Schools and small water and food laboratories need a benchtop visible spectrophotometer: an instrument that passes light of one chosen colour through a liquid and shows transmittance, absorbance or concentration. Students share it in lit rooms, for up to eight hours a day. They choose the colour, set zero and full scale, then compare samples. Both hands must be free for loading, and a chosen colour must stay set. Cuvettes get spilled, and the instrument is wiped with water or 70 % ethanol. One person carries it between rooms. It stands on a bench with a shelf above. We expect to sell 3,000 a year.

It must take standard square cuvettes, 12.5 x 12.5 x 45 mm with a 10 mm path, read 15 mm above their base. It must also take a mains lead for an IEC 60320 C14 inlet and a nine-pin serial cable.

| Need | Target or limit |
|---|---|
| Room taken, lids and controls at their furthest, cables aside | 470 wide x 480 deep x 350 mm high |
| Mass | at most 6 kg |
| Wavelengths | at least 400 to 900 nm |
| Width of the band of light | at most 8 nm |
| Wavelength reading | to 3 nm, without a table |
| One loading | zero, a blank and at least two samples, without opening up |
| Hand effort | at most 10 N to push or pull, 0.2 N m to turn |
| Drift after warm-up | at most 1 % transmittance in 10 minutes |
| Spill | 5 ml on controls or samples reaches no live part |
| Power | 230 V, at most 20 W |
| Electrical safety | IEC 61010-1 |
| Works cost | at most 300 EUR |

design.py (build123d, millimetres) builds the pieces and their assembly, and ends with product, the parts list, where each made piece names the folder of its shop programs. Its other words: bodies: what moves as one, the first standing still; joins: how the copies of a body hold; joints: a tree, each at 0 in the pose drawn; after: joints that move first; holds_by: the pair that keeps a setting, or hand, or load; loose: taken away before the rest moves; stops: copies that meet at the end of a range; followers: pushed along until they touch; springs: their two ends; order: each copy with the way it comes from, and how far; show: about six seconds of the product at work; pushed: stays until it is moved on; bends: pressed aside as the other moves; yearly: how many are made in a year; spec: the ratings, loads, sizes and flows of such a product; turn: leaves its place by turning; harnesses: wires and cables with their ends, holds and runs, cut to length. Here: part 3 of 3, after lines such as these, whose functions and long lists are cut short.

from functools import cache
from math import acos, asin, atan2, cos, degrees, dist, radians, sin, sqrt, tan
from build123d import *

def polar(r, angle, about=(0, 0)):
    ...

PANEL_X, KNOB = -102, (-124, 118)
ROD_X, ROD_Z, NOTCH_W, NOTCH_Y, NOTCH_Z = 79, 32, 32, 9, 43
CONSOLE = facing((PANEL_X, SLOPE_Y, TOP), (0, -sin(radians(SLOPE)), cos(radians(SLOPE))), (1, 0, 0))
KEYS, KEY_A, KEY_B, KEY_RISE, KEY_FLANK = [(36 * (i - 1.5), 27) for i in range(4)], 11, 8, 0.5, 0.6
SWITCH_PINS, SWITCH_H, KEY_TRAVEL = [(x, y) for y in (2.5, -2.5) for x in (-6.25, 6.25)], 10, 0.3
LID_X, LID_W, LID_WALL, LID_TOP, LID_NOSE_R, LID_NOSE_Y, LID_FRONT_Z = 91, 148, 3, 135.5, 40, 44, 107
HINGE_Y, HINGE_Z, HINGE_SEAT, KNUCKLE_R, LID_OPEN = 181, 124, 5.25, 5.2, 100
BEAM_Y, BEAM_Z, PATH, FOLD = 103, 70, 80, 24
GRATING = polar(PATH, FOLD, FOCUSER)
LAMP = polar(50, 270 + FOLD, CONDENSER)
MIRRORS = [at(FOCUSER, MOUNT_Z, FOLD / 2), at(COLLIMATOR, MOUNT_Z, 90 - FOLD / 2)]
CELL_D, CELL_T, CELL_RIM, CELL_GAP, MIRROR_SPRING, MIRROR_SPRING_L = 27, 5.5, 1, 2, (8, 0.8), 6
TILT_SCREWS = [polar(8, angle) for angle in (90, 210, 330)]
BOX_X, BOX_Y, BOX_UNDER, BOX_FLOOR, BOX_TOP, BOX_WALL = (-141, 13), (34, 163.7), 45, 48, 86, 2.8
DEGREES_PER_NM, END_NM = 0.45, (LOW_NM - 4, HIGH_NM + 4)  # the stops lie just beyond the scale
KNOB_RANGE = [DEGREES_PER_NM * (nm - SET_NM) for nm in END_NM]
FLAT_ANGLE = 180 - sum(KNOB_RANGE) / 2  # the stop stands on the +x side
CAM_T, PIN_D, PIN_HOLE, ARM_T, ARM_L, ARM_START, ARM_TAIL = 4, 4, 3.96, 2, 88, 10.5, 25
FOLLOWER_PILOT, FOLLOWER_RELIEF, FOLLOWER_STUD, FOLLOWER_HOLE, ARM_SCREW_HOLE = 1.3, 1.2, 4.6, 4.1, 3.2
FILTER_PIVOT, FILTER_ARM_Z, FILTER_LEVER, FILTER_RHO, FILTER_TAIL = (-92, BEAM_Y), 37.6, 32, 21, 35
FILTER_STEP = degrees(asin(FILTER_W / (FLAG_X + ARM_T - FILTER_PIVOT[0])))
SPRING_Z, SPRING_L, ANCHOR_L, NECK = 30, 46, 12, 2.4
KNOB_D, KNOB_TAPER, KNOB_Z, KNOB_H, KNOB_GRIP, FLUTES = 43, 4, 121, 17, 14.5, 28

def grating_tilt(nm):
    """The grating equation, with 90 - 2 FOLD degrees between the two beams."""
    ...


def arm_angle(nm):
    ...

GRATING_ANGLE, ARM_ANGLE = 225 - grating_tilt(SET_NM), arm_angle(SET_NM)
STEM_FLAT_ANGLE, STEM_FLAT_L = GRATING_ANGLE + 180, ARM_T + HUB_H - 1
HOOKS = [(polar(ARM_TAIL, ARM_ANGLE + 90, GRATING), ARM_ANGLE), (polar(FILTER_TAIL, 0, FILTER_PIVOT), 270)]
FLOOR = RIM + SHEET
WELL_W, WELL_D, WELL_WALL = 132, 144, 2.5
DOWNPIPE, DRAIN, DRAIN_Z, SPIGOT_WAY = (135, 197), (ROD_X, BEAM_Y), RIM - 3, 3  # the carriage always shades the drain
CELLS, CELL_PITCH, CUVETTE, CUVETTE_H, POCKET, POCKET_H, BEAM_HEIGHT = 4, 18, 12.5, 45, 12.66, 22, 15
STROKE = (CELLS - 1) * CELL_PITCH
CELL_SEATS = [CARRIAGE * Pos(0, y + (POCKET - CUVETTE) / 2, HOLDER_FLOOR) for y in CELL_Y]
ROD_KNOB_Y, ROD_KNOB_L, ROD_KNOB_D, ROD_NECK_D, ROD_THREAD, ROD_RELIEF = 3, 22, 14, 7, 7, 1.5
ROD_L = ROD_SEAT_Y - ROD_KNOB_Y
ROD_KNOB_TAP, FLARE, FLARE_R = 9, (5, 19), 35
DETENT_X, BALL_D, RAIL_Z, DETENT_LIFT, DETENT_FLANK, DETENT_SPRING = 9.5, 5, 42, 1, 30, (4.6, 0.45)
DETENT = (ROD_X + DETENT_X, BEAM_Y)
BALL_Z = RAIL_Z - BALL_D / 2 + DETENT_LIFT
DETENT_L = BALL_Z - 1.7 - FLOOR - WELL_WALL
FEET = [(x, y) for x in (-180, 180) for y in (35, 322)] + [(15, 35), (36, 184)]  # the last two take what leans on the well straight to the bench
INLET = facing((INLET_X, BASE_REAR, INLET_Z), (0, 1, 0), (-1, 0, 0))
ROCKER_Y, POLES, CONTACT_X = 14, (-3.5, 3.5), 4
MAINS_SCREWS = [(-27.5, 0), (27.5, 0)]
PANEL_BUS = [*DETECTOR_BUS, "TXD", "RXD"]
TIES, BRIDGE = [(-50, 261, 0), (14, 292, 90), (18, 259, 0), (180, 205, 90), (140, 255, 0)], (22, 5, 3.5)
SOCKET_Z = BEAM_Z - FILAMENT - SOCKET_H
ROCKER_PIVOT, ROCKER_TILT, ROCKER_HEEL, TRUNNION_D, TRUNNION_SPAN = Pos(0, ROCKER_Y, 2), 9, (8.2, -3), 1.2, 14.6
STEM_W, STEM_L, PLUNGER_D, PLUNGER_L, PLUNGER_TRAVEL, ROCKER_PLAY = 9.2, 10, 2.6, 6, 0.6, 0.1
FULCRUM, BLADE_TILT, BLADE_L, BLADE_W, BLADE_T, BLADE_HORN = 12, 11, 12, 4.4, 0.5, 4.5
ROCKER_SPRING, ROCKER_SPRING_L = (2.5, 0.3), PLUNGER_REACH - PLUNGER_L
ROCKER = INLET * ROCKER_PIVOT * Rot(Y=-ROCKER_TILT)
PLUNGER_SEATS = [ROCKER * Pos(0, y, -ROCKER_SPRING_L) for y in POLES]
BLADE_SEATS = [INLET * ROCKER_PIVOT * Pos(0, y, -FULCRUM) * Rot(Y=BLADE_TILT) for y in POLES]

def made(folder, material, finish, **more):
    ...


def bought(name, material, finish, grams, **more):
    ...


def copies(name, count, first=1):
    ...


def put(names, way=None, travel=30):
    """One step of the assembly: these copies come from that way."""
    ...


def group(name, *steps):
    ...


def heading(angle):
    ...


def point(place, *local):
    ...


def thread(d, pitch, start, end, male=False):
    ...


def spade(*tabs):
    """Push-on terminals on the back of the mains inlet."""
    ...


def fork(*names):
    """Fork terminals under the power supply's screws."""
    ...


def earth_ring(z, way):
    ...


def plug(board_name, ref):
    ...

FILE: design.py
def harness(name, after, first, last, via, wires, cover=None):
    """One run from end to end; via holds free lengths, points and ties."""
    ties = {f"tie {i}": {"tie": "Base-1", "at": [x, y, FLOOR + BRIDGE[2] + 2.2], "along": heading(turn)} for i, (x, y, turn) in enumerate(TIES, 1) if f"tie {i}" in via}
    return {"name": name, "after": after, "ends": {"a": first, "b": last}, "holds": ties, "runs": [{"via": ["a", *via, "b"]} | ({"cover": cover} if cover else {})],
            "wires": [[net, f"a.{i}", f"b.{i}", size, amps] for i, (net, size, amps) in enumerate(wires, 1)]}


def act(name, joint, start, end, grip, where, by, curve, source="worked"):
    return {"act": name, "joint": joint, "from": start, "to": end, "grip": grip, "at": where, "hold": "Base-1", "by": by, "curve": curve, "source": source}


LIVE, NEUTRAL, BONDING = ("L", "0.75 mm2 brown", 0.2), ("N", "0.75 mm2 blue", 0.2), ("PE", "0.75 mm2 green-yellow", 0)
BUS_WIRES = [(net, f"AWG26 {colour}", 0.03) for net, colour in zip(PANEL_BUS, ("red", "black", "white", "yellow", "green", "blue"))]
TOP_SIDE, UNDERSIDE, LEFT, RIGHT, FRONT, BACK = (0, 0, 1), (0, 0, -1), (-1, 0, 0), (1, 0, 0), (0, -1, 0), (0, 1, 0)
OUTWARD = Plane(CONSOLE).z_dir
CELL_NAMES = [*copies("Cuvette", 3), "Black block-1"]
CLINCHED = ["Earth stud-1", *copies("Standoff", 4), *copies("Clinch nut", 6)]
FILTERS = ["Violet filter-1", "Green filter-1", "Red filter-1"]
LOCKED = [("Set screw-1", "Hub-1"), ("Set screw-2", "Hub-2"), ("Stop screw-1", "Hub-3"), ("Pull rod-1", "Rod insert-1"), ("Rod knob-1", "Pull rod-1")]
STEEL, STAINLESS, BLACK, ANODISED = "steel DC01", "stainless steel 303", "black plastic", "#3a3632 anodised"
SWITCH_NAME = "tactile switch 12 x 12 x 10, through-hole, 1.6 N"
INLET_NAME = "IEC appliance inlet with switch and fuse, C14, 10 A, snap-in, 1.5 mm, rocker 3 N (two springs of 0.75 N/mm, free length 9)"
BUSH_NAME, SPRING_PIN_NAME = "flanged sintered bush 8 x 12 x 8, flange 16 x 2", "grooved pin with neck 4 x 12, DIN 1469 C"
STANDARD_PARTS = {
    "ISO7045 M2.5x8": ["Socket screw"],
    "ISO7045 M3x4": ["Power supply screw"],
    "ISO7045 M3x5": ["Lamp foot screw", "Lamp clamp screw", "Condenser screw", "Lamp cover screw"],
    "ISO7045 M3x6": ["Supply board screw", "Dial screw"],
    "ISO7045 M3x8": ["Arm screw", "Knob screw", "Tilt screw"],
    "ISO7045 M3x14": ["Cam screw"],
    "ISO7045 M4x8": ["Foot screw"],
    "TAPPING 2.9x8": ["Panel screw", "Trap screw", "Cursor screw"],
    "TAPPING 2.9x9.5": ["Mirror screw", "Pivot screw", "Box lid screw", "Detector screw"],
    "TAPPING 3.5x13": ["Box screw", "Well screw", "Front screw"],
    "ISO4026 M4x8": ["Set screw"], "ISO4762 M4x12": ["Stop screw"], "ISO7089 M3": ["Power supply washer"],
    "ISO4035 M3": ["Follower nut"], "ISO2338 4x8": ["Filter follower"],
    "STUD M4x12": ["Earth stud"], "ISO4032 M4": ["Earth nut"], "STANDOFF M3x10": ["Standoff"], "CLINCH M3": ["Clinch nut"],
    "DIN6799 3.2": ["Clip", "Hinge clip"], "INSERT M4x8": ["Rod insert"], "INSERT M3x6": ["Holder insert"], "BALL 5": ["Detent ball"],
}

product = {
    "name": "Benchtop visible spectrophotometer",
    "yearly": 3000,
    "pieces": {
        "Cover": made("cover", "ABS V0", "#dcdce0 plastic"),
        "Lid": made("lid", "ABS", "#3f7b9b plastic"),
        "Base": made("base", STEEL, "light grey paint"),
        "Overlay": made("overlay", "PET", "#cfdbea plastic", flexible=True),
        "Display window": made("display_window", "PET", "clear"),
        "Dial window": made("dial_window", "PET", "clear"),
        "Cursor": made("cursor", "PET", "clear"),
        "Knob": made("knob", "ABS", "#2b2d2f plastic"),
        "Knob cap": made("knob_cap", "ABS", "#2b2d2f plastic"),
        "Monochromator box": made("box", "PBT-GF30", BLACK),
        "Box lid": made("box_lid", "PBT-GF30", BLACK),
        "Slit": made("slit", "stainless steel 304", "blackened steel"),
        "Mirror mount": made("mirror_mount", STEEL, "blackened steel"),
        "Mirror cell": made("mirror_cell", "aluminium 6061-T6", ANODISED, threads=[thread(3, 0.5, (*p, -CELL_T), (*p, 0)) for p in TILT_SCREWS]),
        "Mirror spring": made("mirror_spring", "spring steel", "steel"),
        "Trap plate": made("trap_plate", STEEL, "blackened steel"),
        "Condenser mount": made("condenser_mount", STEEL, "blackened steel"),
        "Grating shaft": made("grating_shaft", "free-cutting steel 11SMnPb30", "blackened steel"),
        "Camshaft": made("camshaft", STAINLESS, "stainless steel"),
        "Hub": made("hub", "brass C360", "brass"),
        "Grating cam": made("grating_cam", "aluminium 6061-T6", "aluminium"),
        "Filter cam": made("filter_cam", "aluminium 6061-T6", "aluminium"),
        "Grating arm": made("grating_arm", "aluminium 5052-H32", "aluminium"),
        "Grating follower": made("grating_follower", STAINLESS, "stainless steel", threads=[thread(3, 0.5, (0, 0, -FOLLOWER_STUD), (0, 0, -FOLLOWER_PILOT - FOLLOWER_RELIEF), True)]),
        "Filter arm": made("filter_arm", "aluminium 5052-H32", ANODISED),
        "Dial": made("dial", "aluminium 5052-H32", "aluminium"),
        "Arm spring": made("arm_spring", "spring steel", "steel"),
        "Brake spring": made("brake_spring", "spring steel", "steel"),
        "Brake washer": made("brake_washer", "stainless steel 304", "stainless steel"),
        "Light seal": made("light_seal", "foam", "black foam"),
        "Lamp foot": made("lamp_foot", STEEL, "zinc steel"),
        "Lamp bracket": made("lamp_bracket", STEEL, "zinc steel"),
        "Lamp cover": made("lamp_cover", STEEL, "blackened steel"),
        "Sample well": made("well", "PBT-GF30", BLACK),
        "Lens ring": made("lens_ring", "aluminium 6061-T6", ANODISED),
        "Detector shield": made("shield", "galvanised steel DX51D", "zinc steel"),
        "Detent spring": made("detent_spring", "stainless steel 304", "stainless steel"),
        "Guide rod": made("guide_rod", STAINLESS, "stainless steel"),
        "Hinge rod": made("guide_rod", STAINLESS, "stainless steel"),
        "Carriage": made("carriage", "acetal (POM)", BLACK),
        "Pull rod": made("pull_rod", STAINLESS, "stainless steel", threads=[thread(4, 0.7, (0, 0, z), (0, 0, z + ROD_THREAD - ROD_RELIEF), True) for z in (-ROD_THREAD, ROD_L + ROD_RELIEF)]),
        "Rod knob": made("rod_knob", "aluminium 6061-T6", ANODISED, threads=[thread(4, 0.7, (0, 0, 0), (0, 0, ROD_KNOB_TAP))]),
        "Cell holder": made("holder", "PBT-GF30", BLACK, set=True),
        "Leaf spring": made("leaf_spring", "stainless spring steel 301", "stainless steel", flexible=True),
        "Black block": made("black_block", "acetal (POM)", BLACK),
        "Panel board": made("panel_board", "FR4", "green"),  # without the program of its processor
        "Supply board": made("supply_board", "FR4", "green"),
        "Detector board": made("detector_board", "FR4", "black"),

        **{name: {"bought": size} for size, names in STANDARD_PARTS.items() for name in names},
        "Side screw": {"bought": "ISO7045 M4x8", "finish": "blackened steel"},
        "Mode lamp": {"bought": "LED 3", "finish": "#5a3030 plastic"},
        "Foot": bought("rubber foot 20 x 15, screw hole M4, 9 kg", "rubber", "black rubber", 4),
        "Pivot washer": bought("large or penny washer ISO7093 M3, 9 x 0.8, zinc steel", "steel", "zinc steel", 0.4),
        "Toothed washer": bought("toothed lock washer DIN 6797 A, M4", "spring steel", "zinc steel", 0.1),
        "Knob washer": bought("toothed lock washer DIN 6797 A, M3", "spring steel", "zinc steel", 0.05),
        "Follower washer": bought("toothed lock washer DIN 6797 A, M3", "spring steel", "zinc steel", 0.05),
        "Holder screw": bought("knurled thumb screw M3 x 8, with collar, head 12 x 7.5", STAINLESS, "stainless steel", 3.6, threads=[thread(3, 0.5, (0, 0, 0), (0, 0, -8), True)]),
        "Port plug": bought("hole plug 20 mm, flat head 24, panel 0.8 to 3.2", "PA6", BLACK, 1.3),
        "Spring pin": bought(SPRING_PIN_NAME, "steel", "steel", 1.1),
        "Anchor pin": bought(SPRING_PIN_NAME, "steel", "steel", 1.1),
        "Upper bush": bought(BUSH_NAME, "sintered bronze", "bronze", 4.6),
        "Lower bush": bought(BUSH_NAME, "sintered bronze", "bronze", 4.6),
        "Mains inlet": bought(INLET_NAME, "PA6", BLACK, 27),  # its drawer holds a 5 x 20 fuse, T 1.6 A, 250 V, which isn't drawn
        "Mains rocker": bought(INLET_NAME, "PC", "red plastic", 2),
        "Rocker spring": bought(INLET_NAME, "spring steel", "steel", 0.05),
        "Rocker plunger": bought(INLET_NAME, "PA6", "white plastic", 0.03),
        "Contact blade": bought(INLET_NAME, "brass C260", "silver", 0.4),  # silver-plated, and greased under the plunger
        "Power supply": bought("enclosed power supply 12 V 25 W, 2.1 A, 78 x 51 x 28", "aluminium", "aluminium", 170, threads=[thread(3, 0.5, (*p, 0), (*p, 2)) for p in MAINS_SCREWS]),
        "Lamp": bought("halogen lamp G4, 12 V 10 W, no UV stop", "quartz glass", "clear", 1.5),
        "Lamp socket": bought("ceramic lamp socket G4, 24 V 10 A, with leads", "ceramic", "white ceramic", 6),
        "Lead bush": bought("silicone tube 6 x 4, cut 5 long", "silicone", "white rubber", 0.1),
        "Condenser": bought("concave mirror 25 mm, f 30 mm, aluminised glass", "glass", "chrome", 6),
        "Mirror": bought("concave mirror 25 mm, f 101.6 mm, aluminised glass", "glass", "chrome", 5),
        "Grating": bought("plane reflection grating 20 x 20 x 6, 1200 lines a mm", "glass", "chrome", 6),
        "Violet filter": bought("band-pass filter glass 330 to 420 nm, 8 x 14 x 2", "glass", "#50308c glass", 0.6),
        "Green filter": bought("band-pass filter glass 380 to 640 nm, 8 x 14 x 2", "glass", "#3c9c98 glass", 0.6),
        "Red filter": bought("long-pass filter glass 590 nm, 8 x 14 x 2", "glass", "#b02818 glass", 0.6),
        "Lens": bought("singlet lens 20 mm, plano-convex, f 25 mm, glass", "glass", "clear", 3.3),
        "Display": bought("segment LCD glass 4 digits, 40 pins at 2.54, 69.9 x 38.1", "glass", "#7d8a78 plastic", 17),
        "Switch": bought(SWITCH_NAME, "PA6", BLACK, 0.85),
        "Switch button": bought(SWITCH_NAME, "acetal (POM)", "grey plastic", 0.12),
        "Cuvette": bought("cuvette 12.5 x 12.5 x 45, 10 mm path, optical glass", "glass", "clear", 6.7, prop=True),
    },
    "bodies": {
        "frame": ["Base-1"],
        "lid": ["Lid-1"],
        "camshaft": ["Camshaft-1", "Grating cam-1", "Filter cam-1", "Hub-2", "Set screw-2", *copies("Cam screw", 3), "Brake washer-1", "Brake spring-1", "Hub-3", "Stop screw-1",
                     "Dial-1", *copies("Dial screw", 3), "Knob-1", "Knob washer-1", "Knob screw-1", "Knob cap-1"],
        "grating": ["Grating shaft-1", "Grating-1", "Grating arm-1", "Grating follower-1", "Follower washer-1", "Follower nut-1", "Spring pin-1", "Hub-1", "Set screw-1", *copies("Arm screw", 3)],
        "filters": ["Filter arm-1", "Filter follower-1", "Spring pin-2", *FILTERS],
        "changer": ["Carriage-1", "Rod insert-1", "Pull rod-1", "Rod knob-1", "Cell holder-1", *copies("Holder insert", 2), *copies("Holder screw", 2), *copies("Leaf spring", CELLS)],
        "ball": ["Detent ball-1"],
        "rocker": ["Mains rocker-1", *copies("Rocker spring", 2)],
        **{f"plunger {i}": [f"Rocker plunger-{i}"] for i in (1, 2)},
        **{f"blade {i}": [f"Contact blade-{i}"] for i in (1, 2)},
        **{f"key {i}": [f"Switch button-{i}"] for i in range(1, 5)},
        **{f"cell {i}": [cell] for i, cell in enumerate(CELL_NAMES, 1)},
    },
    "joins": [
        *[[name, "Base-1", "press"] for name in CLINCHED],  # clinched: the sheet flows into their undercut shanks
        ["Mains inlet-1", "Base-1", "snap"],
        *[[name, "Monochromator box-1", "press"] for name in (*copies("Upper bush", 2), *copies("Lower bush", 2))],
        *[[name, "Monochromator box-1", "press"] for name in copies("Anchor pin", 2)],  # held by the ridges beside their grooves
        *[[name, "Monochromator box-1", "glue"] for name in (*copies("Slit", 2), "Light seal-1")],
        *[[f"Mirror-{i}", f"Mirror cell-{i}", "glue"] for i in (1, 2)],
        *[[name, "Monochromator box-1", "snap"] for name in copies("Port plug", 2)],
        ["Condenser-1", "Condenser mount-1", "glue"], ["Grating-1", "Grating shaft-1", "glue"],
        *[[name, "Filter arm-1", "glue"] for name in FILTERS],
        ["Spring pin-1", "Grating arm-1", "press"],
        *[[name, "Filter arm-1", "press"] for name in ("Filter follower-1", "Spring pin-2")],
        ["Lead bush-1", "Lamp bracket-1", "press"],
        ["Lamp-1", "Lamp socket-1", "press"],  # plugged into spring contacts, and pulled out by hand
        *[[name, "Sample well-1", "glue"] for name in copies("Lens ring", 2)],
        *[[name, "Carriage-1", "press"] for name in ("Rod insert-1", *copies("Holder insert", 2))],  # knurled, and sunk in hot
        *[["Cell holder-1", name, "stake"] for name in copies("Leaf spring", CELLS)],
        *[[name, "Cover-1", "glue"] for name in ("Dial window-1", "Display window-1", "Overlay-1")],
        *[[name, "Panel board-1", "solder"] for name in ("Display-1", *copies("Mode lamp", 4), *copies("Switch", 4))],
        ["Knob cap-1", "Knob-1", "snap"],
        *[[*pair, "glue"] for pair in LOCKED],  # screwed together, with thread locker
    ],
    "joints": [
        {"name": "lid", "type": "hinge", "on": "frame", "moves": "lid", "at": [LID_X, HINGE_Y, HINGE_Z], "axis": LEFT, "range": [0, LID_OPEN], "holds_by": "hand"},
        {"name": "wavelength", "type": "hinge", "on": "frame", "moves": "camshaft", "at": [*KNOB, BEAM_Z], "axis": TOP_SIDE, "range": KNOB_RANGE, "holds_by": ["Brake washer-1", "Upper bush-1"]},  # the cams' hub rubs on the lower bush as much
        {"name": "grating", "type": "hinge", "on": "frame", "moves": "grating", "at": [*GRATING, BOX_UNDER], "axis": TOP_SIDE, "range": [arm_angle(nm) - ARM_ANGLE for nm in END_NM[::-1]]},
        {"name": "filters", "type": "hinge", "on": "frame", "moves": "filters", "at": [*FILTER_PIVOT, FILTER_ARM_Z], "axis": TOP_SIDE, "range": [-FILTER_STEP, FILTER_STEP]},
        {"name": "rod", "type": "slide", "on": "frame", "moves": "changer", "at": [ROD_X, BEAM_Y, ROD_Z], "axis": FRONT, "range": [0, STROKE], "holds_by": ["Detent ball-1", "Carriage-1"]},
        {"name": "detent", "type": "slide", "on": "frame", "moves": "ball", "at": [*DETENT, BALL_Z], "axis": UNDERSIDE, "range": [0, DETENT_LIFT]},
        {"name": "mains", "type": "hinge", "on": "frame", "moves": "rocker", "at": list(ROCKER.position), "axis": TOP_SIDE, "range": [0, 2 * ROCKER_TILT], "holds_by": ["Rocker plunger-1", "Contact blade-1"]},
        *[{"name": f"blade {i}", "type": "hinge", "on": "frame", "moves": f"blade {i}", "at": list(seat.position), "axis": UNDERSIDE, "range": [0, 2 * BLADE_TILT]} for i, seat in enumerate(BLADE_SEATS, 1)],
        *[{"name": f"plunger {i}", "type": "slide", "on": "rocker", "moves": f"plunger {i}", "at": list(seat.position), "axis": list(Plane(seat).z_dir), "range": [0, PLUNGER_TRAVEL]} for i, seat in enumerate(PLUNGER_SEATS, 1)],
        *[{"name": f"key {i}", "type": "slide", "on": "frame", "moves": f"key {i}", "at": point(CONSOLE, p), "axis": list(-OUTWARD), "range": [0, KEY_TRAVEL]} for i, p in enumerate(KEYS, 1)],
        *[{"name": f"cell {i}", "type": "slide", "on": "changer", "moves": f"cell {i}", "at": list(seat.position), "axis": TOP_SIDE, "range": [0, 30], "loose": True, "after": {"lid": LID_OPEN}} for i, seat in enumerate(CELL_SEATS, 1)],
    ],
    "stops": [
        *[{"joint": "lid", "at": angle, "between": ["Lid-1", other]} for angle, other in ((0, "Cover-1"), (LID_OPEN, "Sample well-1"))],
        *[{"joint": "wavelength", "at": angle, "between": ["Stop screw-1", "Box lid-1"]} for angle in KNOB_RANGE],
        *[{"joint": "rod", "at": travel, "between": ["Carriage-1", "Sample well-1"]} for travel in (0, STROKE)],
        *[{"joint": "mains", "at": angle, "between": ["Mains rocker-1", "Mains inlet-1"]} for angle in (0, 2 * ROCKER_TILT)],
        *[{"joint": f"blade {i}", "at": angle, "between": [f"Contact blade-{i}", "Mains inlet-1"]} for i in (1, 2) for angle in (0, 2 * BLADE_TILT)],
    ],
    "followers": [
        {"joint": "grating", "between": ["Grating follower-1", "Grating cam-1"], "toward": -1},
        {"joint": "filters", "between": ["Filter follower-1", "Filter cam-1"], "toward": -1},
        {"joint": "detent", "between": ["Detent ball-1", "Carriage-1"], "toward": -1},
        *[{"joint": f"blade {i}", "between": [f"Contact blade-{i}", "Mains rocker-1"], "pushed": True} for i in (1, 2)],  # at mid-travel the plunger tips it ahead of the stem
        *[{"joint": f"plunger {i}", "between": [f"Rocker plunger-{i}", f"Contact blade-{i}"], "toward": -1} for i in (1, 2)],
    ],
    "bends": [[f"Leaf spring-{i}", cell] for i, cell in enumerate(CELL_NAMES, 1)],
    "springs": [
        *[{"copy": f"Arm spring-{i}", "from": [body, [*polar(PIN_D / 2, way, hook), SPRING_Z]], "to": ["frame", [*polar(PIN_D / 2 + SPRING_L, way, hook), SPRING_Z]]} for i, body, (hook, way) in zip((1, 2), ("grating", "filters"), HOOKS)],
        {"copy": "Detent spring-1", "from": ["frame", [*DETENT, FLOOR + WELL_WALL]], "to": ["ball", [*DETENT, FLOOR + WELL_WALL + DETENT_L]]},
        *[{"copy": f"Rocker spring-{i}", "from": [f"plunger {i}", list(seat.position)], "to": ["rocker", point(seat, 0, 0, ROCKER_SPRING_L)]} for i, seat in enumerate(PLUNGER_SEATS, 1)],
    ],
    "harnesses": [
        harness("Live link", "Power supply-1", spade("L"), spade("L in"), [45], [LIVE]),
        harness("Neutral link", "Power supply-1", spade("N"), spade("N in"), [60], [NEUTRAL]),
        harness("Earth lead", "Power supply-1", spade("E"), earth_ring(FLOOR + 0.5, BACK), [60], [BONDING]),
        harness("Supply earth", "Earth nut-1", fork("E"), earth_ring(FLOOR + 4.5, heading(30)), [55], [BONDING]),
        harness("Switched mains", "Power supply-1", spade("L out", "N out"), fork("L", "N"), [95], [LIVE, NEUTRAL], "sleeve"),
        harness("12 V", "Supply board-1", fork("12V", "0V"), plug("Supply", "J1"), [80, "tie 1", 88, "tie 2", 75], [("+12V", "AWG20 red", 0.9), ("GND", "AWG20 black", 0.9)]),
        harness("Lamp", "@condenser", {"on": "Lamp socket-1", "by": "lead", "at": [*LAMP, SOCKET_Z], "out": UNDERSIDE, "row": RIGHT, "pitch": 2.4}, plug("Supply", "J2") | {"fitted_in_place": True},
                [118, [-30, 235, FLOOR + 6], "tie 3", 80], [("LAMP", "AWG22 PTFE white", 0.83), ("GND", "AWG22 PTFE white", 0.83)]),
        harness("Detector", "@well", plug("Detector", "J1"), plug("Supply", "J4"), [88, "tie 4", 78, "tie 5", 80], BUS_WIRES[:4], "twisted"),
        harness("Panel", "@well", plug("Supply", "J3"), plug("Panel", "J1"), [400, [110, 285, 70], [165, 300, 80], [130, 330, 88], [0, 325, 80], [-45, 290, 85]], BUS_WIRES, "twisted"),  # long enough to lay the cover behind the base
    ],
    "order": [
        put("Base-1"),
        put(CLINCHED, UNDERSIDE),
        put(copies("Foot", len(FEET)), UNDERSIDE), put(copies("Foot screw", len(FEET)), UNDERSIDE),
        put(["Mains inlet-1", "Mains rocker-1", *copies("Rocker spring", 2), *copies("Rocker plunger", 2), *copies("Contact blade", 2)], BACK, 40), put("Toothed washer-1", TOP_SIDE),
        put("Power supply-1", TOP_SIDE, 110), put(copies("Power supply washer", 2), UNDERSIDE), put(copies("Power supply screw", 2), UNDERSIDE),
        put("Earth nut-1", TOP_SIDE), put("Toothed washer-2", TOP_SIDE), put("Earth nut-2", TOP_SIDE),
        {"put": ["Supply board-1"], "path": [[0, -12, 0], [0, 0, 100]]}, put(copies("Supply board screw", 4), TOP_SIDE),
        group("lamp", put("Lamp bracket-1"), put("Lead bush-1", TOP_SIDE), put("Lamp socket-1", TOP_SIDE), put(copies("Socket screw", 2), TOP_SIDE),
              put("Lamp foot-1", RIGHT), put(copies("Lamp clamp screw", 2), RIGHT), put("Lamp-1", TOP_SIDE)),
        put("@lamp", TOP_SIDE, 100), put(copies("Lamp foot screw", 2), TOP_SIDE),
        group("condenser", put("Condenser mount-1"), put("Condenser-1", FRONT)),
        put("@condenser", TOP_SIDE, 100), put(copies("Condenser screw", 2), TOP_SIDE),
        group("monochromator",
              put("Monochromator box-1"), put(copies("Upper bush", 2), TOP_SIDE, 50), put([*copies("Lower bush", 2), *copies("Anchor pin", 2)], UNDERSIDE),
              put("Slit-1", BACK), put("Slit-2", RIGHT), put("Light seal-1", RIGHT),
              group("filters", put("Filter arm-1"), put(["Filter follower-1", "Spring pin-2"], UNDERSIDE), *[put(name, RIGHT) for name in FILTERS]),
              put("@filters", UNDERSIDE, 70), put("Pivot washer-1", UNDERSIDE), put("Pivot screw-1", UNDERSIDE), put("Arm spring-2", UNDERSIDE),
              put("Trap plate-1", UNDERSIDE), put(copies("Trap screw", 2), UNDERSIDE),
              group("cams", put("Camshaft-1"), put("Hub-2", UNDERSIDE), put("Set screw-2", heading(FLAT_ANGLE)),
                    put("Filter cam-1", UNDERSIDE), put("Grating cam-1", UNDERSIDE), put(copies("Cam screw", 3), UNDERSIDE)),
              put("@cams", UNDERSIDE, 120),
              group("grating", put("Grating shaft-1"), put("Grating-1", TOP_SIDE)),
              put("@grating", TOP_SIDE, 70),
              group("arm", put("Grating arm-1"), put(["Grating follower-1", "Spring pin-1", "Hub-1"], TOP_SIDE), put(copies("Arm screw", 3), UNDERSIDE),
                    put("Follower washer-1", UNDERSIDE), put("Follower nut-1", UNDERSIDE)),
              put("@arm", UNDERSIDE), put("Set screw-1", heading(STEM_FLAT_ANGLE), 12), put("Arm spring-1", UNDERSIDE),
              *[step for i, seat in enumerate(MIRRORS, 1) for step in (
                  group(f"mirror {i}", put(f"Mirror cell-{i}"), put(f"Mirror-{i}", Plane(seat).x_dir), put(f"Mirror spring-{i}", -Plane(seat).x_dir),
                        put(f"Mirror mount-{i}", -Plane(seat).x_dir, 40), put(copies("Tilt screw", 3 * i, 3 * i - 2), -Plane(seat).x_dir)),
                  put(f"@mirror {i}", TOP_SIDE, 40))],
              put(copies("Mirror screw", 4), TOP_SIDE, 50),
              put("Box lid-1", TOP_SIDE, 60), put(copies("Box lid screw", 4), TOP_SIDE),
              put("Brake washer-1", TOP_SIDE, 50), put("Brake spring-1", TOP_SIDE, 50), put("Hub-3", TOP_SIDE), put("Stop screw-1", heading(FLAT_ANGLE)),
              put("Dial-1", TOP_SIDE), put(copies("Dial screw", 3), TOP_SIDE), put("Cursor-1", TOP_SIDE), put(copies("Cursor screw", 2), TOP_SIDE)),
        put("@monochromator", TOP_SIDE, 120), put(copies("Box screw", 4), UNDERSIDE),
        group("well",
              put("Sample well-1"), put("Lens-1", LEFT), put("Lens ring-1", LEFT), put("Lens-2", RIGHT), put("Lens ring-2", RIGHT),
              put("Detector board-1", RIGHT), put("Detector shield-1", RIGHT), put(copies("Detector screw", 2), RIGHT),
              put("Detent spring-1", TOP_SIDE, 120), put("Detent ball-1", TOP_SIDE, 100),
              group("carriage", put("Carriage-1"), put("Rod insert-1", FRONT), put(copies("Holder insert", 2), TOP_SIDE)),
              put("@carriage", TOP_SIDE, 110), put(copies("Guide rod", 2), FRONT, 150), put(copies("Clip", 4), TOP_SIDE, 10), put("Pull rod-1", FRONT, 70)),
        {"put": ["@well"], "path": [[SPIGOT_WAY, 0, 0], [0, 0, 120]]}, put(copies("Well screw", 4), UNDERSIDE),
        group("holder", put("Cell holder-1"), put(copies("Leaf spring", CELLS), UNDERSIDE)),
        put("@holder", TOP_SIDE, 90), put(copies("Holder screw", 2), TOP_SIDE, 90),
        put("Port plug-1", LEFT), put("Port plug-2", FRONT),  # once mirrors and follower are set, with the lamp lit
        {"put": ["Lamp cover-1"], "path": [[0, 0, 68], [-14, 12, 0], [0, 0, 60]]}, put(copies("Lamp cover screw", 2), TOP_SIDE, 120),
        put(CELL_NAMES, TOP_SIDE, 80),  # the user loads them last, through the open lid
        group("panel", put("Panel board-1"), put(["Display-1", *copies("Mode lamp", 4)], OUTWARD),
              *[put([f"Switch-{i}", f"Switch button-{i}"], OUTWARD) for i in range(1, 5)]),
        group("cover", put("Cover-1"), put("Dial window-1", UNDERSIDE), put("Display window-1", OUTWARD), put("Overlay-1", OUTWARD),
              put("@panel", -OUTWARD), put(copies("Panel screw", 4), -OUTWARD),
              {"put": ["Lid-1"], "turn": {"at": [LID_X, HINGE_Y, HINGE_Z], "axis": LEFT, "angle": 90}, "path": [[0, 0, 45]]},
              {"put": ["Hinge rod-1"], "path": [[-150, 0, 0], [0, 0, -120]]}, put(copies("Hinge clip", 2), UNDERSIDE)),
        put("@cover", TOP_SIDE, 130),
        put(copies("Side screw", 2), LEFT), put(copies("Side screw", 4, 3), RIGHT), put(copies("Front screw", 3), UNDERSIDE),
        put("Knob-1", TOP_SIDE), put("Knob washer-1", TOP_SIDE), put("Knob screw-1", TOP_SIDE), put("Knob cap-1", TOP_SIDE), put("Rod knob-1", FRONT),
    ],
    "spec": {
        "size": [426, 376, 154], "grams": 5000, "volts": 230, "watts": 14,
        "mates": [["Cell holder-1", "cuvette holder"], ["Cuvette-1", "cuvette"]],
        "wetted": ["Cuvette-1"], "meets": ["water", "ethanol"], "range_c": [5, 40],
        "work": [{"drive": "wavelength", "by": "finger", "out": "grating", "travel": grating_tilt(END_NM[1]) - grating_tilt(END_NM[0])}],
        "acts": [
            act("switch on", "mains", 0, 2 * ROCKER_TILT, "Mains rocker-1", point(INLET, 7, ROCKER_Y, 6), [*copies("Rocker spring", 2), *[[f"Rocker plunger-{i}", f"Contact blade-{i}"] for i in (1, 2)]],
                [[0, 3.3], [7, 2.5], [11, -0.7], [2 * ROCKER_TILT, -1.4]]),
            act("set wavelength", "wavelength", 0, 90, "Knob-1", [KNOB[0] + KNOB_D / 2 - 1, KNOB[1], KNOB_Z + KNOB_H - 4], ["Brake spring-1", "Arm spring-1", "Arm spring-2", ["Brake washer-1", "Upper bush-1"], ["Hub-2", "Lower bush-1"]], [[0, 135], [3, 115], [90, 115]]),
            act("open lid", "lid", 0, LID_OPEN, "Lid-1", [LID_X, 7, LID_FRONT_Z], [], [[0, 0.48], [45, 0.33], [88, 0], [LID_OPEN, -0.1]]),
            act("load cuvette", "cell 2", 30, 0, "Cuvette-2", point(CELL_SEATS[1], 0, 0, 38), [["Leaf spring-2", "Cuvette-2"]], [[30, 0], [19, 0], [17.5, 1.4], [16, 1], [0, 1]]),
            act("close lid", "lid", LID_OPEN, 0, "Lid-1", [LID_X, LID_NOSE_Y, LID_TOP], [], [[LID_OPEN, 0.12], [88, 0], [45, -0.42], [0, -0.6]]),
            act("key press", "key 3", 0, KEY_TRAVEL, "Switch button-3", point(CONSOLE, *KEYS[2], 0), ["embossed foil", "bought switch's snap dome"], [[0, 0.3], [0.2, 3], [0.26, 2.7], [KEY_TRAVEL, 3.8]], "the switch's rated force and travel, and the foil's worked force"),  # through the foil
            act("change cell", "rod", 0, CELL_PITCH, "Rod knob-1", [ROD_X, ROD_KNOB_Y - 16, ROD_Z], ["Detent spring-1", ["Detent ball-1", "Carriage-1"]], [[0, 4.2], [1.2, 4.4], [2.4, 1.2], [15.6, 1.2], [17, -0.6], [CELL_PITCH, 0]]),
            act("take cuvette out", "cell 2", 0, 30, "Cuvette-2", point(CELL_SEATS[1], 0, 0, 38), [["Leaf spring-2", "Cuvette-2"]], [[0, 1.4], [2, 1.2], [16, 1.2], [19, 0.1], [30, 0.1]]),
        ],
    },
    "show": [
        {"light": True, "seconds": 0.4},
        {"move": {"wavelength": 160}, "seconds": 1.2},
        {"move": {"lid": LID_OPEN}, "seconds": 1},
        {"move": {"rod": 2 * CELL_PITCH}, "seconds": 1},
        {"move": {"rod": 0}, "seconds": 0.6},
        {"move": {"lid": 0}, "seconds": 0.9},
        {"move": {"key 3": KEY_TRAVEL}, "seconds": 0.2},
        {"move": {"key 3": 0}, "seconds": 0.2},
        {"move": {"rod": CELL_PITCH}, "seconds": 0.6},
    ],
}
